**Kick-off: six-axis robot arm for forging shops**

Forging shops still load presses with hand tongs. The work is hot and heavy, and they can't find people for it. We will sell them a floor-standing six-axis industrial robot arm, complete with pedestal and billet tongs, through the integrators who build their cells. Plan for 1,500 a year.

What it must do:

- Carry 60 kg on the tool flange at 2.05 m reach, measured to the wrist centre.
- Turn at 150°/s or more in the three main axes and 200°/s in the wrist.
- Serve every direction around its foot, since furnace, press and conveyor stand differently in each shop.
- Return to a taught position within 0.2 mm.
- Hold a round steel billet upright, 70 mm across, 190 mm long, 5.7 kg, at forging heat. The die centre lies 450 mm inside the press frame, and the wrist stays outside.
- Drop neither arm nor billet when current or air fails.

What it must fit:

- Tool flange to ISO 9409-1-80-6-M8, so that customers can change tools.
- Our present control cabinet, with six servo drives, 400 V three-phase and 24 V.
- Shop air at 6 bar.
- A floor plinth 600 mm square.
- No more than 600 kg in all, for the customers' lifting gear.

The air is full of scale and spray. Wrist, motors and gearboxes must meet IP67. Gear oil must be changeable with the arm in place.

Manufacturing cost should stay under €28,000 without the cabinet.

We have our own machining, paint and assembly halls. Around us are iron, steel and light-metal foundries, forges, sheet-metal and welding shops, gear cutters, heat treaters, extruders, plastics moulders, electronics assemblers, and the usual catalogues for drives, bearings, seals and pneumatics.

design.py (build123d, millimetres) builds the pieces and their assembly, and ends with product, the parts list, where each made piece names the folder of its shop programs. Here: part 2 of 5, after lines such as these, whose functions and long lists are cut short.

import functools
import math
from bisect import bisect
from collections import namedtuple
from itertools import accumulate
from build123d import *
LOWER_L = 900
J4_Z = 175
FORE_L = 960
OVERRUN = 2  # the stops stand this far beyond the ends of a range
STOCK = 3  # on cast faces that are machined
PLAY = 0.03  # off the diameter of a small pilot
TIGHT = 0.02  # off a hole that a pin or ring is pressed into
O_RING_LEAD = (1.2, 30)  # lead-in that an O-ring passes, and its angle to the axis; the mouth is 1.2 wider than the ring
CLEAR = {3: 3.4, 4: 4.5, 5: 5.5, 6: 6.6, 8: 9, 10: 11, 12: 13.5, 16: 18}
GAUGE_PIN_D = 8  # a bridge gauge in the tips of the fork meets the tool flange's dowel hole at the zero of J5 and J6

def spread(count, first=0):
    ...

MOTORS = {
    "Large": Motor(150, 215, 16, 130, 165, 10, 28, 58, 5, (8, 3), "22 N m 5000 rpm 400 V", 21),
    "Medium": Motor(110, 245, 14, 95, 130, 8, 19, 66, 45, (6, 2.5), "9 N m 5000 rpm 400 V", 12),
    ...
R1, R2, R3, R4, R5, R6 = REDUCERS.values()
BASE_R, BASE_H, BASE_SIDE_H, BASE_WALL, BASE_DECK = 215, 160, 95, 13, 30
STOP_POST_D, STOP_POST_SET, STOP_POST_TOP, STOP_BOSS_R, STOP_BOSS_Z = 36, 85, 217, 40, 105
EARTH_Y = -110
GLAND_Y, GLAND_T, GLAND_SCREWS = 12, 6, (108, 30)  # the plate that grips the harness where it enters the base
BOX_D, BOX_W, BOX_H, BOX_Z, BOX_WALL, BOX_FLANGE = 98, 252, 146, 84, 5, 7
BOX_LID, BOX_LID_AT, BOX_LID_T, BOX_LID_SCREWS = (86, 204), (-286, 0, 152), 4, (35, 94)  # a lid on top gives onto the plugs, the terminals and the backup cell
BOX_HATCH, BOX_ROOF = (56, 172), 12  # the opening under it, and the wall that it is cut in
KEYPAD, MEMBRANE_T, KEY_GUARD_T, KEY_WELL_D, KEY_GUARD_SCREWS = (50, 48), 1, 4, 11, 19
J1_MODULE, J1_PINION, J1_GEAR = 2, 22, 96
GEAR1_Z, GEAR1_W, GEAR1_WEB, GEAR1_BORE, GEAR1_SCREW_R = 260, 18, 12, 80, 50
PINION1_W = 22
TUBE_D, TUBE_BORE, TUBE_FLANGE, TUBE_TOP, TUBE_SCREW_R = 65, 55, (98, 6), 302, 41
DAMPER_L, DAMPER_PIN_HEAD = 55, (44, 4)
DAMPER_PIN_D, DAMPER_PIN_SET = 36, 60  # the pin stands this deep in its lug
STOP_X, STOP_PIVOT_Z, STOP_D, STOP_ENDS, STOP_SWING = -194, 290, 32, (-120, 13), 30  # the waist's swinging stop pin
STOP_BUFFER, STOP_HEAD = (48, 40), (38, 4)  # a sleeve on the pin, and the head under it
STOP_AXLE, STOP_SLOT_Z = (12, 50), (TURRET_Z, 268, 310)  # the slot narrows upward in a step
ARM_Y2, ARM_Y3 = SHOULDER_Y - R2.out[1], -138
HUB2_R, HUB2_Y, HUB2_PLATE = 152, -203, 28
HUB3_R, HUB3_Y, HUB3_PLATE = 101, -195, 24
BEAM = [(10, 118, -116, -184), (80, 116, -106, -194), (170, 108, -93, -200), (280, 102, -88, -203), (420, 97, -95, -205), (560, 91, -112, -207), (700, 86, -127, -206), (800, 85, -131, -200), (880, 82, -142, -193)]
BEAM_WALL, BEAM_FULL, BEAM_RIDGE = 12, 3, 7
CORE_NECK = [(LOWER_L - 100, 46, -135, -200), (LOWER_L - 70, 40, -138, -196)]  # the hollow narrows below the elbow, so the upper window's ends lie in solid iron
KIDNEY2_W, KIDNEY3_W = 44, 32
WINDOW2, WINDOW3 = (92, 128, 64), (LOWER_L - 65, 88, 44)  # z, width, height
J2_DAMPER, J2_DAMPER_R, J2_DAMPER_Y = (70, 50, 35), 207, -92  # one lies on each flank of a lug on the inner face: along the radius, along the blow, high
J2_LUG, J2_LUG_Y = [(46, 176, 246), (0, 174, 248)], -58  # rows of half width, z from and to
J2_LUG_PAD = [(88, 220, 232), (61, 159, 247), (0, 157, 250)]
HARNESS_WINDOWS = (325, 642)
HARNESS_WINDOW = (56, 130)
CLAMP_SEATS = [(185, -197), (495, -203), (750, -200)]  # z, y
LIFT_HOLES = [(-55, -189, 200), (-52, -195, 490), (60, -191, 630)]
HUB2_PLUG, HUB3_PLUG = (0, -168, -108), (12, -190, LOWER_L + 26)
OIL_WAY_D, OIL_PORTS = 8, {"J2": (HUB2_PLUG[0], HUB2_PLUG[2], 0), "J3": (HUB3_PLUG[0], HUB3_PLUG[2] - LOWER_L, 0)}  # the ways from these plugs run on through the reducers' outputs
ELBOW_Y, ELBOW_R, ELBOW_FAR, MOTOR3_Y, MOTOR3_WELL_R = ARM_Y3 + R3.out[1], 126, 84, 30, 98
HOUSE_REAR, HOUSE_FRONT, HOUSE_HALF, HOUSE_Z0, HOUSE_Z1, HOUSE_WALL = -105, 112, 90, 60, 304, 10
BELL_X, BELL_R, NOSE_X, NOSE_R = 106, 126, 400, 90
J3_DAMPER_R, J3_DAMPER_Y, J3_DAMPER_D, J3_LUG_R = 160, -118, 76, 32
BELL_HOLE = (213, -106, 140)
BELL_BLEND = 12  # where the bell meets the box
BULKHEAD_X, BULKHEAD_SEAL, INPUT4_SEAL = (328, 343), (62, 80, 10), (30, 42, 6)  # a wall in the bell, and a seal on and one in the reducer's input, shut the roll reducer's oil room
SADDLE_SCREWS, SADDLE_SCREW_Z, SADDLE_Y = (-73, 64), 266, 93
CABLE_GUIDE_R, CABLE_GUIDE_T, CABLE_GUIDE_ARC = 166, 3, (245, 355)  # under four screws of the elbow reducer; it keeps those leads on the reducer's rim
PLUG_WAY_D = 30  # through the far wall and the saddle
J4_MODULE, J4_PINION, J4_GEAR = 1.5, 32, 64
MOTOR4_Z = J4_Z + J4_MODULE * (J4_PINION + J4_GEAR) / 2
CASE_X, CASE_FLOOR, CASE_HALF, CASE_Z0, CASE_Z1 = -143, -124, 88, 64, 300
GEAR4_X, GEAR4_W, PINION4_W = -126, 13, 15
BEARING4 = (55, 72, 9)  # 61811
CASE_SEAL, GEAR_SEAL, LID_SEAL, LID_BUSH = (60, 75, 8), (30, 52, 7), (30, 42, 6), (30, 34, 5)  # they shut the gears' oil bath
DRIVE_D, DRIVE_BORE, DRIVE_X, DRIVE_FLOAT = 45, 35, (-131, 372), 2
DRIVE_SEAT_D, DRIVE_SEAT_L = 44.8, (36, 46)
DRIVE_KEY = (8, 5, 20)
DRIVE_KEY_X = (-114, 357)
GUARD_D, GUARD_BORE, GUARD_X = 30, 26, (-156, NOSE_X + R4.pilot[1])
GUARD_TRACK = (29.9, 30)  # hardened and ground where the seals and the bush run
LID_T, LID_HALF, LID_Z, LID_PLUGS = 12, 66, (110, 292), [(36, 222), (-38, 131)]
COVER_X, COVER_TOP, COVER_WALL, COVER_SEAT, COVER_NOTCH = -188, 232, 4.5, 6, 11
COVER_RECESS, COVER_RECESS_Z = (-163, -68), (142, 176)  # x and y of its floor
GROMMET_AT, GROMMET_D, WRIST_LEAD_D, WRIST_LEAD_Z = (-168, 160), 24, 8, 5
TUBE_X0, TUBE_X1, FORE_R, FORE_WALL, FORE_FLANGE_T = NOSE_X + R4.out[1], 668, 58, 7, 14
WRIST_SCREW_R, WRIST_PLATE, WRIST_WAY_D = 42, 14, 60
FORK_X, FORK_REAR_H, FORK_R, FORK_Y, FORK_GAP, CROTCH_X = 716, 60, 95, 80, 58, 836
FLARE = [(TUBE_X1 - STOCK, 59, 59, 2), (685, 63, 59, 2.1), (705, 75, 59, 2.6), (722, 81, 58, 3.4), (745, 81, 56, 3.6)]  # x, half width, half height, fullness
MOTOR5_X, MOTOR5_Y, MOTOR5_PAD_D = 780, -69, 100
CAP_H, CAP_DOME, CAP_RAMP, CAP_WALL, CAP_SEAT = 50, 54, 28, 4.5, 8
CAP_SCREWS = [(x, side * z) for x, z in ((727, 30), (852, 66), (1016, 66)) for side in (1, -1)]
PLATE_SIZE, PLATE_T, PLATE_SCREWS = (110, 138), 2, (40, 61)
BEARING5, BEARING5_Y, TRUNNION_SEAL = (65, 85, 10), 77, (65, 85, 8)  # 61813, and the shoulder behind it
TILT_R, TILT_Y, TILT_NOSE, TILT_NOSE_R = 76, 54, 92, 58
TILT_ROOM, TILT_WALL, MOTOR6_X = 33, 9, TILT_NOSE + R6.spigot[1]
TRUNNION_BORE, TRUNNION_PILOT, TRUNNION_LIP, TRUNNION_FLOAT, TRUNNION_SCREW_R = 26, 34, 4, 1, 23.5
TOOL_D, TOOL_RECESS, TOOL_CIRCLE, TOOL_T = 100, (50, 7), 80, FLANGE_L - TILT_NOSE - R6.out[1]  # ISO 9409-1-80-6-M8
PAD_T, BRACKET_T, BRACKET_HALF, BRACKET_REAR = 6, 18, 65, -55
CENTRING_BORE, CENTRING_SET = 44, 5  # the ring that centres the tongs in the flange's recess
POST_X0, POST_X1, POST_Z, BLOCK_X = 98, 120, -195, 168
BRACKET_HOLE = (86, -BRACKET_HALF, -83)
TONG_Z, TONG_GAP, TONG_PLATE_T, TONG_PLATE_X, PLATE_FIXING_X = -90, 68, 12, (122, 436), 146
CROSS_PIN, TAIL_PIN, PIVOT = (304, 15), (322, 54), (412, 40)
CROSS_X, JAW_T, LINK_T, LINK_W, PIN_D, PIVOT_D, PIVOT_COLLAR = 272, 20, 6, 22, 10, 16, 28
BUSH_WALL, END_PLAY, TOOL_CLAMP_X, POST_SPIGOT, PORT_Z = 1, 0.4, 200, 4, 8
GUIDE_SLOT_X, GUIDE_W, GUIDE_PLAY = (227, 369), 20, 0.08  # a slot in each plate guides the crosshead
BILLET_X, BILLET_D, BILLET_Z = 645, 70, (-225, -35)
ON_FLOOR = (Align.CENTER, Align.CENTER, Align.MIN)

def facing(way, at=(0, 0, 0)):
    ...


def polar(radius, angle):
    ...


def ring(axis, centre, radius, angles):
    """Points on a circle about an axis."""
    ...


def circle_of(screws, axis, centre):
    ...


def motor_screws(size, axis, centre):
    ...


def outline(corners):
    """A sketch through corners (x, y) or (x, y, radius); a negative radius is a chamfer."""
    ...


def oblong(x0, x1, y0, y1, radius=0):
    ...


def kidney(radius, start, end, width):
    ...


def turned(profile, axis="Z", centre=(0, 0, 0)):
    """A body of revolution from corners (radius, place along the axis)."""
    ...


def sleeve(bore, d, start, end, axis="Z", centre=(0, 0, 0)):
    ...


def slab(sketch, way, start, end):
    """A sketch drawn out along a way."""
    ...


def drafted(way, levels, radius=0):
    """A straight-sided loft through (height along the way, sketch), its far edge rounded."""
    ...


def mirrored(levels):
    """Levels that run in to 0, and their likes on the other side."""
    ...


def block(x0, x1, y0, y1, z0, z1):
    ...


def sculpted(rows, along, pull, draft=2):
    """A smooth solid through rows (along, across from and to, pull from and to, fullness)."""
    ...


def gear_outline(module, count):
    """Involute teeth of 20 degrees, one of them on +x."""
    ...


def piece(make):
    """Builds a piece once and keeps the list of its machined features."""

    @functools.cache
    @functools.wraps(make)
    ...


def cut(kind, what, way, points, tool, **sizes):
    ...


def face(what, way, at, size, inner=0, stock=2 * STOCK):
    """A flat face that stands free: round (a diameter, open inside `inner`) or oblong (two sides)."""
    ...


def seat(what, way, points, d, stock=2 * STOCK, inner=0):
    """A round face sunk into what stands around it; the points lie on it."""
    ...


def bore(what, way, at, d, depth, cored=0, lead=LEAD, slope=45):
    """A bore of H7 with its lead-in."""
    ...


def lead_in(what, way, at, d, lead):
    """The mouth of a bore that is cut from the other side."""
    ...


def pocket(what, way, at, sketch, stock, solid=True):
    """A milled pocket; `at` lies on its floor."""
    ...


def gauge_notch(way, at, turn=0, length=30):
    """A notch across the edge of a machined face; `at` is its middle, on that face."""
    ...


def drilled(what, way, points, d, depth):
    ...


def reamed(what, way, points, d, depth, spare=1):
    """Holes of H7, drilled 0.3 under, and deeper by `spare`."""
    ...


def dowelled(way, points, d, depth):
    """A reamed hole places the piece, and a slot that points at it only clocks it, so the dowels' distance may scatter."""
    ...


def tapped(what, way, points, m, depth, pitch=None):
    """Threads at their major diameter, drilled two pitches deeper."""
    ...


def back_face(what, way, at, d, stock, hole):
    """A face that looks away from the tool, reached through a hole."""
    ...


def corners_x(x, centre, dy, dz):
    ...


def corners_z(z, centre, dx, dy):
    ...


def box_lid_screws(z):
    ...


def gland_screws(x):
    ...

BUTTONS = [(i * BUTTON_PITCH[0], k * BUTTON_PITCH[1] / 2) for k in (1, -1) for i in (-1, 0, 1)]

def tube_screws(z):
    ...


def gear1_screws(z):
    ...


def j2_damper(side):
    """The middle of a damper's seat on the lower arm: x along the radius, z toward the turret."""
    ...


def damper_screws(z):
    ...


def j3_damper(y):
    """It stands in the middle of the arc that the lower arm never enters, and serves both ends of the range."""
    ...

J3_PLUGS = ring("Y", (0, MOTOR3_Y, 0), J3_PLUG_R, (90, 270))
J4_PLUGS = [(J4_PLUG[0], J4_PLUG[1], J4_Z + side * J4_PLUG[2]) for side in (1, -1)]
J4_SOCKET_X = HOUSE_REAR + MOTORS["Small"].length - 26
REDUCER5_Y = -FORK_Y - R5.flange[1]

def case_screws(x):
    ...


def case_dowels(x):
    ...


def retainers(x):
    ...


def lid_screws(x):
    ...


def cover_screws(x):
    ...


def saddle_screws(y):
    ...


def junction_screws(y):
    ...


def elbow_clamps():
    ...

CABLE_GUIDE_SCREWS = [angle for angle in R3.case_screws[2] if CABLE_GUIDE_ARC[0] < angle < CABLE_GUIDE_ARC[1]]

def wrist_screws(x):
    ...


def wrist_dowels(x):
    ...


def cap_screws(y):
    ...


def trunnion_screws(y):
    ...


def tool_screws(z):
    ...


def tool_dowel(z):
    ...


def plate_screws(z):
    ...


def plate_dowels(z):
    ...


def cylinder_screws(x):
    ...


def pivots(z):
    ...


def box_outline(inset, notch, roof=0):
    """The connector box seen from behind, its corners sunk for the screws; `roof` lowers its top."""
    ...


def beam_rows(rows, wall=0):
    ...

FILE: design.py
@functools.cache
def lower_arm_skin():
    with BuildPart() as part:
        add(sculpted(beam_rows(BEAM), "+Z", "+X", BEAM_RIDGE))
        add(turned([(0, ARM_Y2 + STOCK), (HUB2_R - 2, ARM_Y2 + STOCK), (HUB2_R + 2, -140, 30), (130, -176, 50), (66, HUB2_Y + 4, 90), (0, HUB2_Y)], "Y"))
        add(turned([(0, ARM_Y3 + STOCK), (HUB3_R - 2, ARM_Y3 + STOCK), (HUB3_R + 1, -172, 25), (HUB3_R - 10, HUB3_Y + 5, 8), (0, HUB3_Y)], "Y", (0, 0, LOWER_L)))
        for rows, top in ((J2_LUG, J2_LUG_Y), (J2_LUG_PAD, J2_DAMPER_Y + STOCK + 1)):
            add(drafted("+X", mirrored([(half, oblong(ARM_Y2 - HUB2_PLATE, top - half / 45, low, high, 1.5)) for half, low, high in rows])))
    return part.part


def oval(z, width, height):
    return oblong(-width / 2, width / 2, z - height / 2, z + height / 2, min(width, height) / 2 - 1)


@functools.cache
def lower_arm_room():
    floor2, floor3 = -ARM_Y2 + HUB2_PLATE + 2, -ARM_Y3 + HUB3_PLATE + 2
    with BuildPart() as part:
        add(sculpted(beam_rows([(70, 80, *BEAM[1][2:]), *BEAM[2:-2], *CORE_NECK], BEAM_WALL), "+Z", "+X", BEAM_RIDGE))
        add(turned([(0, -floor2), (70, -floor2, 8), (70, -182, 8), (0, -189)], "Y"))
        add(sleeve(0, 2 * (HUB2_R + BEAM_WALL), -floor2 + 1, -60, "Y"), mode=Mode.SUBTRACT)
        add(sleeve(0, 2 * R3.hub + 16, -floor3 + 1, -100, "Y", (0, 0, LOWER_L)), mode=Mode.SUBTRACT)
        add(slab(oval(*WINDOW2), "-Y", floor2, 240))
        add(slab(oval(*WINDOW3), "-Y", floor3, 235))
        for z in HARNESS_WINDOWS:
            add(slab(oval(z, *HARNESS_WINDOW), "-Y", 35, 155))
    return part.part


@piece
def make_lower_arm():
    seat2, seat3 = (0, ARM_Y2 - HUB2_PLATE, 0), (0, ARM_Y3 - HUB3_PLATE, LOWER_L)
    screws2, screws3 = circle_of(R2.out_screws, "Y", seat2), circle_of(R3.out_screws, "Y", seat3)
    with BuildPart() as part:
        add(lower_arm_skin())
        add(lower_arm_room(), mode=Mode.SUBTRACT)
        seat("shoulder face", "+Y", [(0, ARM_Y2, 0)], 2 * HUB2_R + 4, 18)
        bore("shoulder pilot", "+Y", (0, ARM_Y2, 0), 2 * R2.pilot[0], 7)
        seat("elbow face", "+Y", [(0, ARM_Y3, LOWER_L)], 2 * HUB3_R + 4, 10)
        bore("elbow pilot", "+Y", (0, ARM_Y3, LOWER_L), 2 * R3.pilot[0], 7)
        drilled("shoulder screws", "+Y", circle_of(R2.out_screws, "Y", (0, ARM_Y2, 0)), CLEAR[12], HUB2_PLATE + 3)
        drilled("elbow screws", "+Y", circle_of(R3.out_screws, "Y", (0, ARM_Y3, LOWER_L)), CLEAR[10], HUB3_PLATE + 3)
        length, thick, height = J2_DAMPER
        for place in map(j2_damper, (1, -1)):
            room = place * oblong(-length / 2 - 16, length / 2 + 16, -thick / 2, thick / 2 + 12, 11)
            pocket("damper seat", "+Y", (0, J2_DAMPER_Y, 0), facing("+Y", (0, J2_DAMPER_Y, 0)).to_local_coords(room), height)
        tapped("damper screws", "+Y", [tuple((j2_damper(side) * Pos(at)).position) for side in (1, -1) for at in damper_screws(0)], 8, 26)
        gauge_notch("+Y", (HUB2_R + 3, ARM_Y2, 0))
        gauge_notch("+Y", (HUB3_R + 3, ARM_Y3, LOWER_L))
        for middle in (210, 330):
            pocket("shoulder screw pocket", "-Y", seat2, kidney(R2.out_screws[0], middle - 25, middle + 25, KIDNEY2_W), 60)
        seat("seats in the lower window", "-Y", screws2[:5], 20, 3)
        pocket("elbow screw pocket", "-Y", seat3, kidney(R3.out_screws[0], 1, 179, KIDNEY3_W), 34)
        seat("seats in the upper window", "-Y", screws3[8:], 18, 3)
        seat("oil plug seats", "-Y", [HUB2_PLUG, HUB3_PLUG], 20, 24)
        tapped("oil plugs", "-Y", [HUB2_PLUG, HUB3_PLUG], 10, 12, 1)
        drilled("oil ways", "-Y", [HUB2_PLUG, HUB3_PLUG], OIL_WAY_D, 61)
        seat("clamp seats", "-Y", [(0, y, z) for z, y in CLAMP_SEATS], 72, 6)
        seat("accessory seats", "-Y", LIFT_HOLES, 18, 8)
        tapped("clamp and accessory screws", "-Y", [(0, y, z) for z, y in CLAMP_SEATS] + LIFT_HOLES, 8, 18)
    return part.part


@functools.cache
def arm_housing_skin():
    near, nose, axis = ELBOW_Y - STOCK, NOSE_X + STOCK, (0, 0, J4_Z)
    side = lambda inset: oblong(HOUSE_REAR - 5 + inset, HOUSE_FRONT - inset, HOUSE_Z0 + inset, HOUSE_Z1 - inset)
    with BuildPart() as part:
        add(drafted("-Y", [(-HOUSE_HALF, side(2)), (0, side(0)), (HOUSE_HALF, side(2))]))
        fillet([e for e in part.edges().filter_by(Axis.X) if abs(e.center().Y) > 1], 22)
        add(turned([(0, BELL_X - 36), (HOUSE_HALF - 3, BELL_X - 36), (HOUSE_HALF + 2, BELL_X - 15, BELL_BLEND), (BELL_R + 1, BELL_X - 2, 14), (BELL_R - 5, 180, 200), (NOSE_R + 1, NOSE_X - 25, 100), (NOSE_R, nose), (0, nose)], "X", axis))
        add(turned([(0, near), (ELBOW_R - 3, near), (ELBOW_R, 0), (ELBOW_R - 3, ELBOW_FAR, 10), (0, ELBOW_FAR)], "Y"))
        keel = lambda inset: outline([(40, -105 + inset), (95, -70 + inset), (270 - inset, 85), (40, 85)])
        add(drafted("-Y", [(-9, keel(3)), (0, keel(0)), (9, keel(3))]))
        add(turned([(0, J3_DAMPER_Y - STOCK), (J3_LUG_R - 1, J3_DAMPER_Y - STOCK), (J3_LUG_R + 2, 0), (J3_LUG_R + 1, 14, 8), (0, 14)], "Y", j3_damper(0)))
        for at in saddle_screws(0):
            add(turned([(0, -SADDLE_Y - 2), (11, -SADDLE_Y - 2), (14, -80), (14, 80), (11, SADDLE_Y + 2), (0, SADDLE_Y + 2)], "Y", at))
        add([turned([(0, -at[1]), (14, -at[1]), (12, 2), (0, 2)], "Y", at) for at in J4_PLUGS])
    return part.part


@functools.cache
def arm_housing_rooms():
    """The dry room for the roll drive with the roll reducer's oil room beyond the bulkhead; the elbow's oil chamber with the motor well."""
    inner, top, spigot = HOUSE_HALF - HOUSE_WALL, HOUSE_Z1 - HOUSE_WALL - 2, R4.spigot[0] - STOCK
    (dry, wet), neck = BULKHEAD_X, BULKHEAD_SEAL[1] / 2 - STOCK
    bell = [(0, BELL_X - 30), (inner - 2, BELL_X - 30), (inner - 2, BELL_X - 2, 4), (BELL_R - 11, BELL_X + 8, 8), (BELL_R - 14, 180, 200), (NOSE_R - 1, dry, 8), (neck, dry, 2)]
    oil_room = [(neck, wet), (NOSE_R - 4, wet, 5), (NOSE_R - 7, NOSE_X - 34, 6), (spigot, NOSE_X - 24), (spigot, NOSE_X + 40), (0, NOSE_X + 40)]
    with BuildPart() as drive:
        add(slab(oblong(-inner, inner, 100, top, 14), "+X", HOUSE_REAR + 26, BELL_X - 10))
        add(turned(bell + oil_room, "X", (0, 0, J4_Z)))
        add(slab(oblong(-58, 58, 124, top - 1, 12), "+X", HOUSE_REAR - 45, HOUSE_REAR + 40))
        add(sleeve(0, 2 * ELBOW_R - 12, -100, 100, "Y"), mode=Mode.SUBTRACT)
        add(sleeve(0, 2 * J3_LUG_R - 4, -130, J3_DAMPER_Y + DAMPER_PIN_SET + 8, "Y", j3_damper(0)), mode=Mode.SUBTRACT)
        add(sleeve(0, 22, -10, 22, "Y", BELL_HOLE), mode=Mode.SUBTRACT)
    seat_r, pilot, well = R3.spigot[0] - STOCK, MOTORS["Medium"].pilot / 2 - STOCK, MOTOR3_Y + STOCK
    elbow = turned([(0, -130), (seat_r - 3, -130), (seat_r, -100), (seat_r, 4, 10), (pilot, 4, 4), (pilot, well), (MOTOR3_WELL_R, well, 6), (MOTOR3_WELL_R + 2, 95), (MOTOR3_WELL_R - 1, 125), (0, 125)], "Y")
    return drive.part, elbow


@piece
def make_arm_housing():
    j3, motor, nose = (0, ELBOW_Y, 0), (0, MOTOR3_Y, 0), (NOSE_X, 0, J4_Z)
    with BuildPart() as part:
        add(arm_housing_skin())
        add(arm_housing_rooms(), mode=Mode.SUBTRACT)
        seat("elbow reducer face", "-Y", [j3], 2 * ELBOW_R - 1, STOCK + 1, 2 * (R3.spigot[0] - STOCK))
        bore("elbow reducer seat", "-Y", j3, 2 * R3.spigot[0], -R3.spigot[1] + 1, 2 * (R3.spigot[0] - STOCK), *O_RING_LEAD)
        tapped("elbow reducer screws", "-Y", circle_of(R3.case_screws, "Y", j3), 10, 25)
        seat("damper seat", "-Y", [j3_damper(J3_DAMPER_Y)], J3_DAMPER_D + 2, 10)
        bore("damper pin", "-Y", j3_damper(J3_DAMPER_Y), DAMPER_PIN_D, DAMPER_PIN_SET)
        gauge_notch("-Y", (ELBOW_R + 3, ELBOW_Y, 0))
        seat("accessory seat", "-Y", [BELL_HOLE], 18, 10)
        tapped("accessory screw", "-Y", [BELL_HOLE], 8, 14)
        for way, y in (("-Y", -SADDLE_Y), ("+Y", SADDLE_Y)):
            seat("saddle pads", way, saddle_screws(y), 26, 3)
            tapped("saddle screws", way, saddle_screws(y), 8, 17)
        seat("elbow motor face", "+Y", [motor], 170, STOCK + 1, MOTORS["Medium"].pilot - 2 * STOCK)
        bore("elbow motor pilot", "+Y", motor, MOTORS["Medium"].pilot, 6, MOTORS["Medium"].pilot - 2 * STOCK)
        tapped("elbow motor screws", "+Y", motor_screws("Medium", "Y", motor), 8, 19)
        tapped("elbow oil plugs", "+Y", J3_PLUGS, 10, 29, 1)
        seat("roll oil plug seats", "+Y", J4_PLUGS, 26)
        tapped("roll oil plugs", "+Y", J4_PLUGS, 10, 12, 1)
        drilled("roll oil ways", "+Y", J4_PLUGS, OIL_WAY_D, 44)
        seat("way for the roll motor's plug", "+Y", [(J4_SOCKET_X, HOUSE_HALF - HOUSE_WALL - 1, MOTOR4_Z)], PLUG_WAY_D, HOUSE_WALL + 1)
        tapped("junction screws", "+Y", junction_screws(HOUSE_HALF), 5, HOUSE_WALL + 2)
        face("nose", "+X", nose, 2 * NOSE_R + 6, 2 * R4.spigot[0] - 10)
        bore("roll reducer seat", "+X", nose, 2 * R4.spigot[0], 30, 2 * (R4.spigot[0] - STOCK), *O_RING_LEAD)
        bore("bulkhead seal seat", "+X", (BULKHEAD_X[1], 0, J4_Z), *BULKHEAD_SEAL[1:], BULKHEAD_SEAL[1] - 2 * STOCK)
        tapped("roll reducer screws", "+X", circle_of(R4.case_screws, "X", nose), 6, 18)
        gauge_notch("+X", (NOSE_X, 0, J4_Z + NOSE_R + 6), 90)
        pocket("rear face", "-X", (HOUSE_REAR, 0, 0), oblong(-HOUSE_HALF - 14, HOUSE_HALF + 14, -HOUSE_Z1 - 14, -HOUSE_Z0 + 4, 12), 10)
        for at in elbow_clamps():
            pocket("clamp seat", "-X", at, oblong(-14, 14, -34, 80, 11), 10)
        tapped("clamp screws", "-X", elbow_clamps(), 8, 12)
        tapped("gear case screws", "-X", case_screws(HOUSE_REAR), 8, 19)
        reamed("gear case dowels", "-X", case_dowels(HOUSE_REAR), 6 - TIGHT, 10)
    return part.part


def rear_outline(inset, top=CASE_Z1):
    """Gear case and rear cover, seen from behind."""
    return oblong(inset - CASE_HALF, CASE_HALF - inset, inset - top, -CASE_Z0 - inset, 22 - inset)


@functools.cache
def gear_case_skin():
    rim, floor = -CASE_X + 2, -CASE_FLOOR - 2
    with BuildPart() as part:
        add(drafted("-X", [(-HOUSE_REAR - 2, rear_outline(-1)), (rim, rear_outline(0))]))
        add(drafted("+X", [(-rim, oblong(-53, 53, 121, 286, 13)), (CASE_FLOOR - 2, oblong(-52, 52, 122, 285, 12))]), mode=Mode.SUBTRACT)
        add(drafted("+X", [(-rim, oblong(-60, 60, 74, 108, 9)), (-floor + 4, oblong(-59, 59, 75, 107, 8))], 3), mode=Mode.SUBTRACT)
    return part.part


@piece
def make_gear_case():
    size, middle, motor = (2 * CASE_HALF + 12, CASE_Z1 - CASE_Z0 + 12), (CASE_Z0 + CASE_Z1) / 2, MOTORS["Small"]
    with BuildPart() as part:
        add(gear_case_skin())
        face("housing face", "+X", (HOUSE_REAR, 0, middle), size, stock=2)
        bore("motor pilot", "+X", (HOUSE_REAR, 0, MOTOR4_Z), motor.pilot, 4)
        seat("way for the pinion", "+X", [(CASE_FLOOR - 3, 0, MOTOR4_Z)], 52, 18)
        seat("way for the drive tube", "+X", [(CASE_FLOOR - 3, 0, J4_Z)], BEARING4[1] - 5, 22)
        bore("bearing seat", "+X", (HOUSE_REAR, 0, J4_Z), BEARING4[1] - TIGHT, BEARING4[2], BEARING4[1] - 5, 0.5)
        tapped("bearing retainers", "+X", retainers(HOUSE_REAR), 5, 12)
        dowelled("+X", case_dowels(HOUSE_REAR), 6, 11)
        drilled("motor screws", "+X", motor_screws("Small", "X", (HOUSE_REAR, 0, MOTOR4_Z)), CLEAR[5], 14)
        drilled("case screws", "+X", case_screws(HOUSE_REAR), CLEAR[8], 30)
        face("cover face", "-X", (CASE_X, 0, middle), size, stock=2)
        pocket("gear room floor", "-X", (CASE_FLOOR, 0, 0), oblong(-51, 51, -284, -123, 12), 3)
        bore("seal seat", "-X", (CASE_FLOOR, 0, J4_Z), *CASE_SEAL[1:], BEARING4[1] - 5, 0.5)
        seat("motor screw seats", "-X", motor_screws("Small", "X", (CASE_FLOOR + 6, 0, MOTOR4_Z)), 10, 6)
        seat("case screw seats", "-X", case_screws(CASE_X + 9), 15, 9)
        tapped("lid screws", "-X", lid_screws(CASE_X), 4, 10)
        tapped("cover screws", "-X", cover_screws(CASE_X), 5, 12)
    return part.part


@functools.cache
def rear_cover_skin():
    rim, knee, wall = -CASE_X - 2, -CASE_X + 16, COVER_WALL
    notches = lambda start, width: [drafted("-X", [(height, slot(30 + w, w, (y + math.copysign(15, y), -z))) for height, w in ((start, width), (-COVER_X, width + 3))]) for _, y, z in cover_screws(0)]
    (floor, side), (low, high) = COVER_RECESS, COVER_RECESS_Z
    recess = lambda grow: drafted("-X", [(height, oblong(-CASE_HALF - 20, side + g, -high - g, g - low, 4 + g)) for height, g in ((-floor - grow, grow), (-COVER_X, grow + 1.5))])
    with BuildPart() as part:
        add(drafted("-X", [(rim, rear_outline(0)), (knee, rear_outline(1)), (-COVER_X - 6, rear_outline(3, COVER_TOP + 10)), (-COVER_X, rear_outline(9, COVER_TOP + 5))]))
        with BuildPart(mode=Mode.PRIVATE) as room:
            add(drafted("-X", [(rim, rear_outline(wall)), (knee - 3, rear_outline(wall + 1)), (-COVER_X - 8, rear_outline(wall + 3, COVER_TOP + 8)), (-COVER_X - wall, rear_outline(wall + 7, COVER_TOP + 4))]))
            add([*notches(rim, COVER_NOTCH + 2 * wall - 2), recess(wall)], mode=Mode.SUBTRACT)
        add(room.part, mode=Mode.SUBTRACT)
        add([*notches(COVER_SEAT + 1 - CASE_X, COVER_NOTCH), recess(0)], mode=Mode.SUBTRACT)
    return part.part


@piece
def make_rear_cover():
    seats = cover_screws(CASE_X - COVER_SEAT)
    with BuildPart() as part:
        add(rear_cover_skin())
        face("rim", "+X", (CASE_X, 0, (CASE_Z0 + CASE_Z1) / 2), (2 * CASE_HALF + 12, CASE_Z1 - CASE_Z0 + 12), stock=2)
        seat("screw seats", "-X", seats, 10, 2)
        drilled("screws", "+X", cover_screws(CASE_X), CLEAR[5], COVER_SEAT + 1)
        drilled("grommet", "+Y", [(GROMMET_AT[0], CASE_HALF, GROMMET_AT[1])], GROMMET_D, 9)
    return part.part


@functools.cache
def forearm_skin():
    rear, flange, front = TUBE_X0 - STOCK, TUBE_X0 + FORE_FLANGE_T + 2, TUBE_X1 + STOCK
    return turned([(0, rear), (R4.out[0], rear), (R4.out[0], flange), (FORE_R, flange + 1.5, 1.4), (FORE_R, TUBE_X1 - 60, 200), (FORE_R + 1, front), (0, front)], "X")


@functools.cache
def forearm_room():
    inner, pilot, way = FORE_R - FORE_WALL, R4.pilot[0] - STOCK, WRIST_WAY_D / 2
    return turned([(0, TUBE_X0 - 45), (pilot, TUBE_X0 - 45), (pilot, TUBE_X0 + 14, 10), (inner, TUBE_X0 + 30, 10), (inner, TUBE_X1 - 42, 10), (way, TUBE_X1 - 27, 4), (way, TUBE_X1 + 45), (0, TUBE_X1 + 45)], "X")


@piece
def make_forearm():
    seats = circle_of(R4.out_screws, "X", (TUBE_X0 + FORE_FLANGE_T, 0, 0))
    with BuildPart() as part:
        add(forearm_skin())
        add(forearm_room(), mode=Mode.SUBTRACT)
        face("reducer face", "-X", (TUBE_X0, 0, 0), 2 * R4.out[0] + 6, 2 * R4.pilot[0] - 10)
        bore("pilot", "-X", (TUBE_X0, 0, 0), 2 * R4.pilot[0], 6, 2 * (R4.pilot[0] - STOCK))
        cut("collar", "screw seats", "-X", [(TUBE_X0 + FORE_FLANGE_T, 0, 0)], sleeve(2 * FORE_R + 3, 2 * R4.out[0] + 10, -6, 0), d=2 * FORE_R + 3, outer=2 * R4.out[0], stock=6)
        drilled("reducer screws", "-X", [(TUBE_X0, y, z) for _, y, z in seats], CLEAR[6], FORE_FLANGE_T + 1)
        gauge_notch("-X", (TUBE_X0, 0, R4.out[0] + 6), 90)
        face("wrist face", "+X", (TUBE_X1, 0, 0), 2 * FORE_R + 10, WRIST_WAY_D - 10)
        tapped("wrist screws", "+X", wrist_screws(TUBE_X1), 8, 21)
        reamed("dowels", "+X", wrist_dowels(TUBE_X1), 6 - TIGHT, 12)
    return part.part


def cheek(inset=0, ramp=0):
    """The fork seen from the side: straight flanks that run into a round end about the bend axis."""
    rear, half, radius = FORK_X + inset + ramp, FORK_REAR_H - inset, FORK_R - inset
    reach = math.hypot(FORE_L - rear, half)
    angle = math.degrees(math.atan2(half, rear - FORE_L) - math.acos(radius / reach))
    x, z = polar(radius, angle)
    with BuildSketch() as sketch:
        with BuildLine():
            Polyline((FORE_L + x, z), (rear, half), (rear, -half), (FORE_L + x, -z))
            ThreePointArc((FORE_L + x, -z), (FORE_L + radius, 0), (FORE_L + x, z))
        make_face()
        fillet(sketch.vertices().group_by(Axis.X)[0], 24 - inset)
    return sketch.sketch


@functools.cache
def wrist_housing_skin():
    side = FORK_Y + STOCK
    with BuildPart() as part:
        add(drafted("-Y", [(-side, cheek()), (0, cheek(-2)), (side, cheek())]))
        add(sculpted([(x, -h, h, -w, w, n) for x, w, h, n in FLARE], "+X", "+Y", 1.5))
    return part.part

@functools.cache
def wrist_housing_room():
    """The fork's gap, the motor's room behind it, and the ways through both."""
    plate = TUBE_X1 + WRIST_PLATE + 2
    with BuildPart() as part:
        add(slab(oblong(CROTCH_X, FORE_L + FORK_R + 35, -FORK_GAP, FORK_GAP, 2), "+Z", -FORK_R - 30, FORK_R + 30))
        add(slab(oblong(-47, 47, -51, 51, 20), "+X", CROTCH_X - 20, CROTCH_X + 10))
        add(slab(oblong(MOTOR5_Y - 2, FORK_GAP + 2, -52.5, 52.5, 8), "+X", FORK_X + 12, CROTCH_X - 9))
        add(sleeve(0, MOTOR5_PAD_D, -FORK_Y, MOTOR5_Y + 2, "Y", (MOTOR5_X, 0, 0)), mode=Mode.SUBTRACT)
        add(turned([(0, TUBE_X1 - 40), (WRIST_WAY_D / 2, TUBE_X1 - 40), (WRIST_WAY_D / 2, plate), (52, plate), (52, FORK_X + 20), (0, FORK_X + 20)], "X"))
        add(slab(oblong(MOTOR5_X - 45, MOTOR5_X + 46, -52, 52, 10), "+Y", 40, FORK_Y + 35))
        add(sleeve(0, 2 * (R5.body[0] - STOCK), -FORK_Y - 30, 0, "Y", (FORE_L, 0, 0)))
        add(sleeve(0, BEARING5[1] - 6, 0, FORK_Y + 30, "Y", (FORE_L, 0, 0)))
    return part.part


def slot(length, width, at=(0, 0)):
    with BuildSketch() as sketch:
        with Locations(at):
            SlotOverall(length, width)
    return sketch.sketch


@piece
def make_wrist_housing():
    size, middle = (FORE_L + FORK_R - TUBE_X1 + 10, 2 * FORK_R + 14), (FORE_L + FORK_R + TUBE_X1) / 2 + 5
    near, far, motor = (FORE_L, -FORK_Y, 0), (FORE_L, FORK_GAP, 0), (MOTOR5_X, MOTOR5_Y + 3, 0)
    with BuildPart() as part:
        add(wrist_housing_skin())
        add(wrist_housing_room(), mode=Mode.SUBTRACT)
        for way, y in (("-Y", -FORK_Y), ("+Y", FORK_Y)):
            face("cover face", way, (middle, y, 0), size, stock=STOCK)
            tapped("cover screws", way, cap_screws(y), 5, 15)
        bore("reducer seat", "-Y", near, 2 * R5.body[0], FORK_Y - FORK_GAP + 1, 2 * (R5.body[0] - STOCK), *O_RING_LEAD)
        bore("seal and bearing seat", "-Y", far, BEARING5[1] - TIGHT, BEARING5_Y - FORK_GAP, BEARING5[1] - 6, 0.5)
        tapped("reducer screws", "-Y", circle_of(R5.case_screws, "Y", near), 6, 15)
        pocket("motor pilot, slotted to tension the belt", "-Y", motor, slot(MOTORS["Bend"].pilot + 5, MOTORS["Bend"].pilot + 0.2), FORK_Y + motor[1])
        for at in motor_screws("Bend", "Y", motor):
            pocket("motor screw slot", "-Y", at, slot(10, CLEAR[5]), FORK_Y + motor[1])
        back_face("motor pad", "-Y", (MOTOR5_X, MOTOR5_Y, 0), MOTOR5_PAD_D + 1, 4, MOTORS["Bend"].pilot)
        face("forearm face", "-X", (TUBE_X1, 0, 0), 2 * FORE_R + 14, WRIST_WAY_D - 10)
        back_face("screw seats", "-X", (TUBE_X1 + WRIST_PLATE, 0, 0), 101, 4, WRIST_WAY_D)
        drilled("forearm screws", "-X", wrist_screws(TUBE_X1), CLEAR[8], WRIST_PLATE + 1)
        dowelled("-X", wrist_dowels(TUBE_X1), 6, 9)
        tapped("fork plate screws", "+X", corners_x(CROTCH_X, (0, 0), *PLATE_SCREWS), 4, 12)
        reamed("gauge pins", "+X", [(FORE_L + FORK_R + 1, side * (FORK_Y + FORK_GAP) / 2, 0) for side in (1, -1)], GAUGE_PIN_D, 14, 0)
    return part.part


@functools.cache
def wrist_cover_skin():
    """Its rim lies on z = 0."""
    dome = lambda wall: turned([(0, 20), (FORK_R - 9 - wall, 20), (FORK_R - 12 - wall, CAP_DOME - 3 - wall, 9 - wall), (40, CAP_DOME - wall, 100), (0, CAP_DOME - wall)], "Z", (FORE_L, 0, 0))
    with BuildPart() as part:
        add(drafted("+Z", [(-2, cheek()), (CAP_H, cheek(3, CAP_RAMP))], 6))
        add(dome(0))
        with BuildPart(mode=Mode.PRIVATE) as room:
            add(drafted("+Z", [(-2, cheek(CAP_WALL, 1)), (CAP_H - CAP_WALL, cheek(CAP_WALL + 3, CAP_RAMP - 2))], 2.5))
            add(dome(CAP_WALL))
            bosses = [Vector(at) for at in CAP_SCREWS]
            webs = [at + (at - Vector(min(max(at.X, MOTOR5_X), FORE_L), 0)).normalized() * 6 for at in bosses]
            add([turned([(0, -2), (7.5, -2), (9, CAP_DOME), (0, CAP_DOME)], "Z", at) for at in bosses + webs], mode=Mode.SUBTRACT)
        add(room.part, mode=Mode.SUBTRACT)
        add([turned([(0, CAP_SEAT + 2), (3.5, CAP_SEAT + 2), (4.6, CAP_DOME), (0, CAP_DOME)], "Z", at) for at in bosses], mode=Mode.SUBTRACT)
    return part.part


@piece
def make_wrist_cover():
    seats = [(x, y, CAP_SEAT) for x, y in CAP_SCREWS]
    with BuildPart() as part:
        add(wrist_cover_skin())
        face("rim", "-Z", ((FORK_X + FORE_L + FORK_R) / 2, 0, 0), (FORE_L + FORK_R - FORK_X + 12, 2 * FORK_R + 12), stock=2)
        seat("screw seats", "+Z", seats, 10, CAP_DOME - CAP_SEAT)
        drilled("screws", "-Z", [(x, y, 0) for x, y in CAP_SCREWS], CLEAR[5], CAP_SEAT + 1)
    return part.part


@functools.cache
def tilt_housing_skin():
    side, nose = TILT_Y + 2, TILT_NOSE + STOCK
    with BuildPart() as part:
        add(turned([(0, -side), (TILT_R - 2, -side), (TILT_R, 0), (TILT_R - 2, side), (0, side)], "Y"))
        add(turned([(0, 0), (TILT_Y - 4, 0), (TILT_NOSE_R, 55, 60), (TILT_NOSE_R, nose), (0, nose)], "X"))
    return part.part


@functools.cache
def tilt_housing_room():
    with BuildPart() as part:
        add(turned([(0, -TILT_ROOM), (TILT_R - TILT_WALL, -TILT_ROOM, 3), (TILT_R - TILT_WALL, TILT_ROOM, 3), (0, TILT_ROOM)], "Y"))
        split(bisect_by=Plane.YZ.offset(MOTOR6_X - 8), keep=Keep.BOTTOM)
        add(slab(oblong(-TILT_ROOM, TILT_ROOM, -TILT_ROOM, TILT_ROOM, 12), "+X", 0, MOTOR6_X + 1))
        add(sleeve(0, 2 * R6.spigot[0] - 4, MOTOR6_X - 2, TILT_NOSE + 60, "X"))
    return part.part


@piece
def make_tilt_housing():
    nose, output = (TILT_NOSE, 0, 0), REDUCER5_Y + R5.out[1]
    with BuildPart() as part:
        add(tilt_housing_skin())
        add(tilt_housing_room(), mode=Mode.SUBTRACT)
        face("nose", "+X", nose, 2 * TILT_NOSE_R + 6, 2 * R6.spigot[0] - 10)
        bore("reducer seat", "+X", nose, 2 * R6.spigot[0], 2 - R6.spigot[1], 2 * R6.spigot[0] - 4, *O_RING_LEAD)
        tapped("reducer screws", "+X", circle_of(R6.case_screws, "X", nose), 5, 15)
        for way, y in (("-Y", -TILT_Y), ("+Y", TILT_Y)):
            face("side", way, ((TILT_NOSE - TILT_R) / 2, y, 0), (TILT_NOSE + TILT_R + 16, 2 * TILT_R + 8), stock=4)
        bore("pilot of the bend reducer", "-Y", (0, -TILT_Y, 0), 2 * R5.pilot[0], TILT_Y + output, lead=0.5)
        tapped("bend reducer screws", "-Y", circle_of(R5.out_screws, "Y", (0, output, 0)), 6, 16)
        seat("way for the boring head", "-Y", [(0, 1 - TILT_ROOM, 0)], TRUNNION_PILOT + 2, 1 - output - TILT_ROOM)
        bore("trunnion pilot", "-Y", (0, TILT_ROOM - 1, 0), TRUNNION_PILOT, TILT_Y - TILT_ROOM + 4, lead=0)
        lead_in("trunnion pilot", "+Y", (0, TILT_Y, 0), TRUNNION_PILOT, 0.5)
        tapped("trunnion screws", "+Y", trunnion_screws(TILT_Y), 5, 14)
    return part.part


@functools.cache
def tong_bracket_skin():
    top, low, high = -PAD_T + STOCK, TONG_Z - TONG_GAP / 2 - STOCK, TONG_Z + TONG_GAP / 2 + STOCK

    def side(i):
        under = -PAD_T - BRACKET_T - 3
        return outline([(BRACKET_REAR + i, top - i), (BRACKET_REAR + i, under + i, 4), (-32 + i, under + i, 10), (POST_X0 + i, -136 + i, 10), (POST_X0 + i, POST_Z + i, 4), (POST_X1 - i, POST_Z + i, 4),
                        (POST_X1 - i, low + i), (BLOCK_X + STOCK - i, low + i), (BLOCK_X + STOCK - i, high - i), (POST_X1 - i, high - i), (POST_X1 - i, top - i)])

    return drafted("-Y", [(-BRACKET_HALF, side(1.3)), (0, side(0)), (BRACKET_HALF, side(1.3))])


@functools.cache
def tong_bracket_room():
    with BuildPart() as part:
        add(slab(oblong(BRACKET_REAR - 30, POST_X0 + 2, 9 - BRACKET_HALF, BRACKET_HALF - 9, 5), "+Z", -170, -PAD_T - BRACKET_T - 2))
        add(slab(oblong(-35, 35, TONG_Z - 22, TONG_Z + 22, 8), "+X", POST_X0, BLOCK_X - 24))
    return part.part


@piece
def make_tong_bracket():
    top, under, width = -PAD_T, -PAD_T - BRACKET_T, 2 * BRACKET_HALF
    with BuildPart() as part:
        add(tong_bracket_skin())
        add(tong_bracket_room(), mode=Mode.SUBTRACT)
        face("flange face", "+Z", ((BRACKET_REAR + POST_X1) / 2, 0, top), (POST_X1 - BRACKET_REAR + 10, width + 10), stock=STOCK)
        reamed("dowel", "+Z", tool_dowel(top), 8 - TIGHT, 11)
        bore("centring ring", "+Z", (0, 0, top), TOOL_RECESS[0], CENTRING_SET, lead=0.5)
        for way, z in (("+Z", TONG_Z + TONG_GAP / 2), ("-Z", TONG_Z - TONG_GAP / 2)):
            pocket("plate seat", way, (0, 0, z), oblong(POST_X1 + 1, BLOCK_X + 16, -BRACKET_HALF - 12, BRACKET_HALF + 12, 11), 4)
            tapped("plate screws", way, plate_screws(z), 8, 21)
        reamed("plate dowels", "+Z", plate_dowels(TONG_Z + TONG_GAP / 2), 8 - TIGHT, TONG_GAP + 0.5)
        seat("screw seats", "-Z", tool_screws(under), 20, 3)
        drilled("flange screws", "+Z", tool_screws(top), CLEAR[8], BRACKET_T + 1)
        drilled("hole in the web", "-Y", [BRACKET_HOLE], CLEAR[8], 10)
        face("cylinder face", "+X", (BLOCK_X, 0, TONG_Z), (width + 10, TONG_GAP + 10), stock=STOCK)
        tapped("cylinder screws", "+X", cylinder_screws(BLOCK_X), 6, 17)
    return part.part


# ==== Turned pieces and gears, each about its own z, but the drive tube and guard tube about x
def keyway(shaft, key, start, end):
    """DIN 6885, on +x."""
    return block(0, shaft / 2 + key[1] + 0.3, -key[0] / 2 - 0.01, key[0] / 2 + 0.01, start, end)


def tip_radius(module, count):
    return module * (count / 2 + 1)


CABLE_TUBE_Z = BASE_H + R1.spigot[1]
CABLE_TUBE = [(TUBE_BORE / 2, CABLE_TUBE_Z - TUBE_FLANGE[1], -1), (TUBE_FLANGE[0] / 2, CABLE_TUBE_Z - TUBE_FLANGE[1], -0.5), (TUBE_FLANGE[0] / 2, CABLE_TUBE_Z), (TUBE_D / 2, CABLE_TUBE_Z), (TUBE_D / 2, TUBE_TOP, -1.5), (TUBE_BORE / 2, TUBE_TOP, -1)]
CENTRE_GEAR = [(GEAR1_BORE / 2, 0, -0.5), (tip_radius(J1_MODULE, J1_GEAR), 0), (tip_radius(J1_MODULE, J1_GEAR), GEAR1_W), (82, GEAR1_W), (80, GEAR1_WEB), (GEAR1_BORE / 2, GEAR1_WEB, -0.5)]
WAIST_PINION = [(MOTORS["Medium"].shaft / 2, 0, -0.5), (tip_radius(J1_MODULE, J1_PINION), 0), (tip_radius(J1_MODULE, J1_PINION), PINION1_W), (MOTORS["Medium"].shaft / 2, PINION1_W, -0.5)]
ROLL_PINION = [(MOTORS["Small"].shaft / 2, 0, -0.5), (tip_radius(J4_MODULE, J4_PINION), 0), (tip_radius(J4_MODULE, J4_PINION), PINION4_W), (MOTORS["Small"].shaft / 2, PINION4_W, -0.5)]
BEARING4_X = HOUSE_REAR - BEARING4[2]
GEAR4_RECESS = DRIVE_X[0] - GEAR4_X + GEAR4_W
GEAR4_HUB, GEAR4_SHOULDER = GEAR4_RECESS + DRIVE_SEAT_L[0], GEAR4_W + BEARING4_X - GEAR4_X
ROLL_GEAR = [(DRIVE_SEAT_D / 2, GEAR4_RECESS), (GEAR_SEAL[1] / 2, GEAR4_RECESS), (GEAR_SEAL[1] / 2, 0, -0.5), (tip_radius(J4_MODULE, J4_GEAR), 0), (tip_radius(J4_MODULE, J4_GEAR), GEAR4_W), (CASE_SEAL[0] / 2, GEAR4_W),
             (CASE_SEAL[0] / 2, GEAR4_SHOULDER, -1), ((BEARING4[0] + TIGHT) / 2, GEAR4_SHOULDER), ((BEARING4[0] + TIGHT) / 2, GEAR4_HUB, -1), (DRIVE_SEAT_D / 2, GEAR4_HUB, -0.5)]
# The trunnion slides in its bearing and its lip stands clear, so that the reducer alone fixes the bend axis endwise
TRUNNION_L, TRUNNION_R, TRUNNION_LIP_R = BEARING5_Y + TRUNNION_FLOAT - TILT_Y, (BEARING5[0] - PLAY) / 2, BEARING5[0] / 2 + 2
TRUNNION = [(TRUNNION_BORE / 2, -3.5, -1), ((TRUNNION_PILOT - PLAY) / 2, -3.5, -0.5), ((TRUNNION_PILOT - PLAY) / 2, 0), (TRUNNION_R, 0, -2), (TRUNNION_R, TRUNNION_L), (TRUNNION_LIP_R, TRUNNION_L), (TRUNNION_LIP_R, TRUNNION_L + TRUNNION_LIP, -0.5), (TRUNNION_BORE / 2, TRUNNION_L + TRUNNION_LIP, -2)]
TOOL_FLANGE = [(0, TOOL_RECESS[1]), (TOOL_RECESS[0] / 2, TOOL_RECESS[1]), (TOOL_RECESS[0] / 2, 0, -0.5), (TOOL_D / 2, 0, -1), (TOOL_D / 2, TOOL_T - 1, -1), (40, TOOL_T - 1), (40, TOOL_T + 1.5, -0.5), (R6.out[0], TOOL_T + 1.5, -0.5), (R6.out[0], TOOL_T), (0, TOOL_T)]
COLLAR_L = (TONG_GAP - JAW_T) / 2 - END_PLAY
JOURNAL_R, POST_ENDS = PIVOT_D / 2 - 0.025, (0.5 - POST_SPIGOT, TONG_GAP + POST_SPIGOT)
PIVOT_POST = [(0, POST_ENDS[0]), ((PIVOT_D - PLAY) / 2, POST_ENDS[0], -0.5), ((PIVOT_D - PLAY) / 2, 0), (PIVOT_COLLAR / 2, 0, -0.5), (PIVOT_COLLAR / 2, COLLAR_L), (JOURNAL_R, COLLAR_L), (JOURNAL_R, POST_ENDS[1], -1), (0, POST_ENDS[1])]
PIVOT_SLEEVE = [(PIVOT_D / 2, 0, -0.5), (PIVOT_COLLAR / 2, 0, -0.5), (PIVOT_COLLAR / 2, COLLAR_L, -0.5), (PIVOT_D / 2, COLLAR_L, -0.5)]
DAMPER_PIN_TOP = DAMPER_L + DAMPER_PIN_HEAD[1]
DAMPER_PIN = [(0, -DAMPER_PIN_SET), (DAMPER_PIN_D / 2 + TIGHT, -DAMPER_PIN_SET, -2), (DAMPER_PIN_D / 2 + TIGHT, DAMPER_L), (DAMPER_PIN_HEAD[0] / 2, DAMPER_L), (DAMPER_PIN_HEAD[0] / 2, DAMPER_PIN_TOP, -1), (0, DAMPER_PIN_TOP)]
STOP_BUFFER_Z = STOP_ENDS[0] + STOP_HEAD[1]
STOP_PIN = [(0, STOP_ENDS[0]), (STOP_HEAD[0] / 2, STOP_ENDS[0], -1), (STOP_HEAD[0] / 2, STOP_BUFFER_Z), (STOP_D / 2, STOP_BUFFER_Z), (STOP_D / 2, STOP_ENDS[1], -2), (0, STOP_ENDS[1])]


def stop_post_profile():
    """Its tip is a cone, on which the swung pin's sleeve lies flat."""
    swing, r, foot = math.radians(STOP_SWING), STOP_POST_D / 2 + TIGHT, STOP_BOSS_Z - STOP_POST_SET
    trail = r - STOP_X * math.sin(math.radians(OVERRUN)) + STOP_BUFFER[0] / 2 / math.cos(swing)
    cone = round(STOP_PIVOT_Z - trail / math.tan(swing))
    return [(0, foot), (r, foot, -2), (r, cone), (r - (STOP_POST_TOP - cone) * math.tan(swing), STOP_POST_TOP), (0, STOP_POST_TOP)]


CENTRING_L = PAD_T + 2 * CENTRING_SET
CENTRING_RING = [(CENTRING_BORE / 2, 0, -0.5), ((TOOL_RECESS[0] - PLAY) / 2, 0, -0.8), ((TOOL_RECESS[0] - PLAY) / 2, CENTRING_L, -0.8), (CENTRING_BORE / 2, CENTRING_L, -0.5)]


def add_gear(profile, module, count, width):
    """The blank, less the gaps between its teeth."""
    add(turned(profile))
    add(sleeve(0, 2 * tip_radius(module, count) + 4, 0, width) - slab(gear_outline(module, count), "+Z", 0, width), mode=Mode.SUBTRACT)


@piece
def make_cable_tube():
    with BuildPart() as part:
        add(turned(CABLE_TUBE))
        drilled("flange screws", "-Z", tube_screws(CABLE_TUBE_Z - TUBE_FLANGE[1]), CLEAR[5], TUBE_FLANGE[1] + 1)
    return part.part


@piece
def make_centre_gear():
    with BuildPart() as part:
        add_gear(CENTRE_GEAR, J1_MODULE, J1_GEAR, GEAR1_W)
        drilled("screws", "+Z", gear1_screws(GEAR1_WEB), CLEAR[6], GEAR1_WEB + 1)
    return part.part


@piece
def make_waist_pinion():
    with BuildPart() as part:
        add_gear(WAIST_PINION, J1_MODULE, J1_PINION, PINION1_W)
        add(keyway(MOTORS["Medium"].shaft, MOTORS["Medium"].key, 0, PINION1_W), mode=Mode.SUBTRACT)
    return part.part


@piece
def make_roll_pinion():
    with BuildPart() as part:
        add_gear(ROLL_PINION, J4_MODULE, J4_PINION, PINION4_W)
        add(keyway(MOTORS["Small"].shaft, MOTORS["Small"].key, 0, PINION4_W), mode=Mode.SUBTRACT)
    return part.part


DRIVE_KEYWAY = (DRIVE_KEY[0], 2)
TUBE_LEAD = (0.35, 2)  # depth and length of the lead-in that is ground on a tube's end
DRIVE_SEATS = [(DRIVE_X[0], DRIVE_X[0] + DRIVE_SEAT_L[0]), (DRIVE_X[1] - DRIVE_SEAT_L[1], DRIVE_X[1])]
DRIVE_KEY_Y = DRIVE_SEAT_D / 2 + DRIVE_KEYWAY[1] - DRIVE_KEY[1]
SET_SCREW_Z = GEAR4_HUB - 5
INPUT4_SEAL_X = DRIVE_X[1] + DRIVE_FLOAT
GUARD_TRACKS = [(start, start + GUARD_TRACK[1]) for start in (GUARD_X[0], INPUT4_SEAL_X + (INPUT4_SEAL[2] - GUARD_TRACK[1]) / 2)]


def tube_lead(d, end, inward):
    return [(d / 2 - TUBE_LEAD[0], end), (d / 2, end + inward * TUBE_LEAD[1])]


DRIVE_LEADS = [tube_lead(DRIVE_SEAT_D - PLAY, end, inward) for end, inward in zip(DRIVE_X, (1, -1))]
GUARD_LEAD = tube_lead(GUARD_TRACK[0], GUARD_X[0], 1)


def cut_lead(tip, heel):
    add(turned([tip, heel, (heel[0] + 1, heel[1]), (heel[0] + 1, tip[1])], "X"), mode=Mode.SUBTRACT)


@piece
def make_roll_gear():
    with BuildPart() as part:
        add_gear(ROLL_GEAR, J4_MODULE, J4_GEAR, GEAR4_W)
        add(keyway(DRIVE_SEAT_D, DRIVE_KEYWAY, 0, GEAR4_HUB), mode=Mode.SUBTRACT)
        tapped("set screw", "-X", [(-BEARING4[0] / 2 - 0.1, 0, SET_SCREW_Z)], 5, 7)
    return part.part


@piece
def make_drive_tube():
    width, _, length = DRIVE_KEY
    with BuildPart() as part:
        add(sleeve(DRIVE_BORE, DRIVE_D, *DRIVE_X, "X"))
        add([sleeve(DRIVE_SEAT_D - PLAY, DRIVE_D + 2, *seat_x, "X") for seat_x in DRIVE_SEATS], mode=Mode.SUBTRACT)
        for lead in DRIVE_LEADS:
            cut_lead(*lead)
        for x in DRIVE_KEY_X:
            pocket("keyseat", "+Y", (x, DRIVE_KEY_Y, 0), slot(length, width), DRIVE_D / 2 - DRIVE_KEY_Y)
    return part.part


@piece
def make_guard_tube():
    with BuildPart() as part:
        add(sleeve(GUARD_BORE, GUARD_D, *GUARD_X, "X"))
        add([sleeve(GUARD_TRACK[0], GUARD_D + 2, *track, "X") for track in GUARD_TRACKS], mode=Mode.SUBTRACT)
        cut_lead(*GUARD_LEAD)
    return part.part


@piece
def make_trunnion():
    top = TRUNNION_L + TRUNNION_LIP
    with BuildPart() as part:
        add(turned(TRUNNION))
        drilled("screws", "+Z", ring("Z", (0, 0, top), TRUNNION_SCREW_R, spread(4, 45)), CLEAR[5], top + 1)
    return part.part


TOOL_SEAT_Z = TOOL_RECESS[1] + 6.5


@piece
def make_tool_flange():
    with BuildPart() as part:
        add(turned(TOOL_FLANGE))
        seat("screw seats", "-Z", circle_of(R6.out_screws, "Z", (0, 0, TOOL_SEAT_Z)), 11, 6.5)
        drilled("reducer screws", "-Z", circle_of(R6.out_screws, "Z", (0, 0, TOOL_SEAT_Z)), CLEAR[6], TOOL_T - TOOL_SEAT_Z + 1)
        tapped("tool screws", "-Z", tool_screws(0), 8, 14)
        reamed("tool dowel", "-Z", tool_dowel(0), 8, 10)
    return part.part


@piece
def make_pivot_post():
    with BuildPart() as part:
        add(turned(PIVOT_POST))
        tapped("lower screw", "-Z", [(0, 0, POST_ENDS[0])], 8, 20)
        tapped("upper screw", "+Z", [(0, 0, POST_ENDS[1])], 8, 20)
    return part.part


@piece
def make_pivot_sleeve():
    with BuildPart() as part:
        add(turned(PIVOT_SLEEVE))
    return part.part


@piece
def make_damper_pin():
    with BuildPart() as part:
        add(turned(DAMPER_PIN))
        tapped("puller", "+Z", [(0, 0, DAMPER_PIN_TOP)], 10, 18)
    return part.part


@piece
def make_stop_pin():
    """z = 0 on its axle."""
    with BuildPart() as part:
        add(turned(STOP_PIN))
        reamed("axle", "+X", [(STOP_D / 2, 0, 0)], STOP_AXLE[0] + 0.1, STOP_D + 1)
    return part.part


@piece
def make_stop_post():
    with BuildPart() as part:
        add(turned(stop_post_profile()))
        tapped("puller", "+Z", [(0, 0, STOP_POST_TOP)], 10, 18)
    return part.part


@piece
def make_centring_ring():
    with BuildPart() as part:
        add(turned(CENTRING_RING))
    return part.part


@piece
def make_billet():
    with BuildPart() as part:
        Cylinder(BILLET_D / 2, BILLET_Z[1] - BILLET_Z[0], align=ON_FLOOR)
    return part.part


# ==== Flat pieces, each on its own z = 0
def pierced(sketch, *holes):
    """A sketch less holes (diameter, points)."""
    with BuildSketch() as blank:
        add(sketch)
        for d, points in holes:
            with Locations(*[point[:2] for point in points]):
                Circle(d / 2, mode=Mode.SUBTRACT)
    return blank.sketch


def flat(sketch, thickness):
    with BuildPart() as part:
        extrude(sketch, thickness, dir=(0, 0, 1))
    return part.part


def gear_lid_blank():
    return pierced(oblong(-LID_HALF, LID_HALF, *LID_Z, 10), (GUARD_D, [(0, J4_Z)]))


def gland_plate_blank():
    """Seen from behind; it lies inside the rim of the connector box."""
    holes = ((TUBE_BORE, [(0, GLAND_Y, BOX_Z)]), (CLEAR[6], [(0, EARTH_Y, BOX_Z), *gland_screws(0)]))
    return pierced(box_outline(BOX_WALL + 1, BOX_WALL + 10, BOX_ROOF - BOX_WALL), *[(d, [(y, -z) for _, y, z in points]) for d, points in holes])


def connector_box_lid_blank():
    w, h = BOX_LID
    return pierced(oblong(-w / 2, w / 2, -h / 2, h / 2, 5), (CLEAR[4], box_lid_screws(0)))


def keypad():
    w, h = KEYPAD
    return pierced(oblong(-w / 2, w / 2, -h / 2, h / 2, 5), (CLEAR[4], [(0, side * KEY_GUARD_SCREWS) for side in (1, -1)]))


def button_guard_blank():
    return pierced(keypad(), (KEY_WELL_D, BUTTONS))


def fork_plate_blank():
    w, h = PLATE_SIZE
    return pierced(oblong(-w / 2, w / 2, -h / 2, h / 2, 8), (CLEAR[4], corners_z(0, (0, 0), *PLATE_SCREWS)))


def cable_guide_blank():
    inner, (start, end) = R3.body[0] + 1, CABLE_GUIDE_ARC
    with BuildSketch() as blank:
        Circle(CABLE_GUIDE_R)
        Circle(inner, mode=Mode.SUBTRACT)
        add(outline([(0, 0), *[polar(2 * CABLE_GUIDE_R, angle) for angle in (start, (start + end) / 2, end)]]), mode=Mode.INTERSECT)
        fillet(blank.vertices().sort_by_distance((0, 0, 0))[2:], 25)
        fillet(blank.vertices().sort_by_distance((0, 0, 0))[:2], 4)
    return pierced(blank.sketch, (CLEAR[10], [polar(R3.case_screws[0], angle) for angle in CABLE_GUIDE_SCREWS]))


def heat_pad_blank():
    with BuildSketch() as blank:
        Circle(TOOL_D / 2 + 2)
    return blank.sketch


def tong_plate_blank():
    x0, x1 = TONG_PLATE_X
    half = BRACKET_HALF
    return pierced(outline([(x0, -half, 3), (x1, -half, 22), (x1, half, 22), (x0, half, 3)]), (CLEAR[8], plate_screws(0) + pivots(0)))


@piece
def make_gear_lid():
    with BuildPart() as part:
        add(flat(gear_lid_blank(), LID_T))
        bore("bush seat", "+Z", (0, J4_Z, LID_T), LID_BUSH[1], LID_T + 0.5, GUARD_D, 0)
        bore("seal seat", "+Z", (0, J4_Z, LID_T), *LID_SEAL[1:], LID_BUSH[1], 0.5)
        seat("room for the pinion's screw", "+Z", [(0, MOTOR4_Z, LID_T - 3)], 24, 3)
        drilled("screws", "+Z", [(y, z, LID_T) for _, y, z in lid_screws(0)], CLEAR[4], LID_T)
        tapped("oil plugs", "+Z", [(*at, LID_T) for at in LID_PLUGS], 10, LID_T + 3, 1)
    return part.part


@piece
def make_gland_plate():
    return flat(gland_plate_blank(), GLAND_T)


@piece
def make_connector_box_lid():
    return flat(connector_box_lid_blank(), BOX_LID_T)


@piece
def make_cable_guide():
    return flat(cable_guide_blank(), CABLE_GUIDE_T)


@piece
def make_button_guard():
    return flat(button_guard_blank(), KEY_GUARD_T)


@piece
def make_fork_plate():
    return flat(fork_plate_blank(), PLATE_T)


@piece
def make_heat_pad():
    with BuildPart() as part:
        add(flat(heat_pad_blank(), PAD_T))
        seat("way for the centring ring", "+Z", [(0, 0, -0.3)], TOOL_RECESS[0] + 0.5, PAD_T + 0.3)
        drilled("screws", "+Z", tool_screws(PAD_T), CLEAR[8], PAD_T + 1)
        drilled("dowel", "+Z", tool_dowel(PAD_T), 8.3, PAD_T + 1)
    return part.part


@piece
def make_tong_plate():
    with BuildPart() as part:
        add(flat(tong_plate_blank(), TONG_PLATE_T))
        for at in pivots(TONG_PLATE_T):
            bore("post seat", "+Z", at, PIVOT_D, POST_SPIGOT, lead=0.5)
        pocket("guide slot", "+Z", (0, 0, -0.5), oblong(*GUIDE_SLOT_X, -GUIDE_W / 2, GUIDE_W / 2, 7), TONG_PLATE_T + 0.5)
        dowelled("+Z", plate_dowels(TONG_PLATE_T), 8, TONG_PLATE_T + 0.5)
        tapped("hose clamp", "+Z", [(TOOL_CLAMP_X, 0, TONG_PLATE_T)], 8, TONG_PLATE_T + 3)
    return part.part


LINK_L = math.dist(CROSS_PIN, TAIL_PIN)


def link_blank():
    return slot(LINK_L + LINK_W, LINK_W, (LINK_L / 2, 0))


@piece
def make_link():
    with BuildPart() as part:
        add(flat(link_blank(), LINK_T))
        reamed("pins", "+Z", [(0, 0, LINK_T), (LINK_L, 0, LINK_T)], PIN_D, LINK_T + 1)
    return part.part


def jaw_blank():
    """The left jaw; its vee takes the billet at two lines."""
    (tx, ty), (px, py), vee = TAIL_PIN, PIVOT, 30
    apex, x = BILLET_D / 2 / math.cos(math.radians(vee)), BILLET_X
    lip = apex - 26 * math.tan(math.radians(vee))
    return outline([(tx - 12, ty - 12, 11), (px - 30, py - 18, 40), (px + 40, py - 18, 60), (x - 70, 33, 60), (x - 26, lip, 3), (x, apex, 7), (x + 26, lip, 3), (x + 32, lip + 12, 6),
                    (x + 6, 54, 20), (x - 70, 52, 100), (px, py + 20, 100), (tx - 12, ty + 12, 11)])
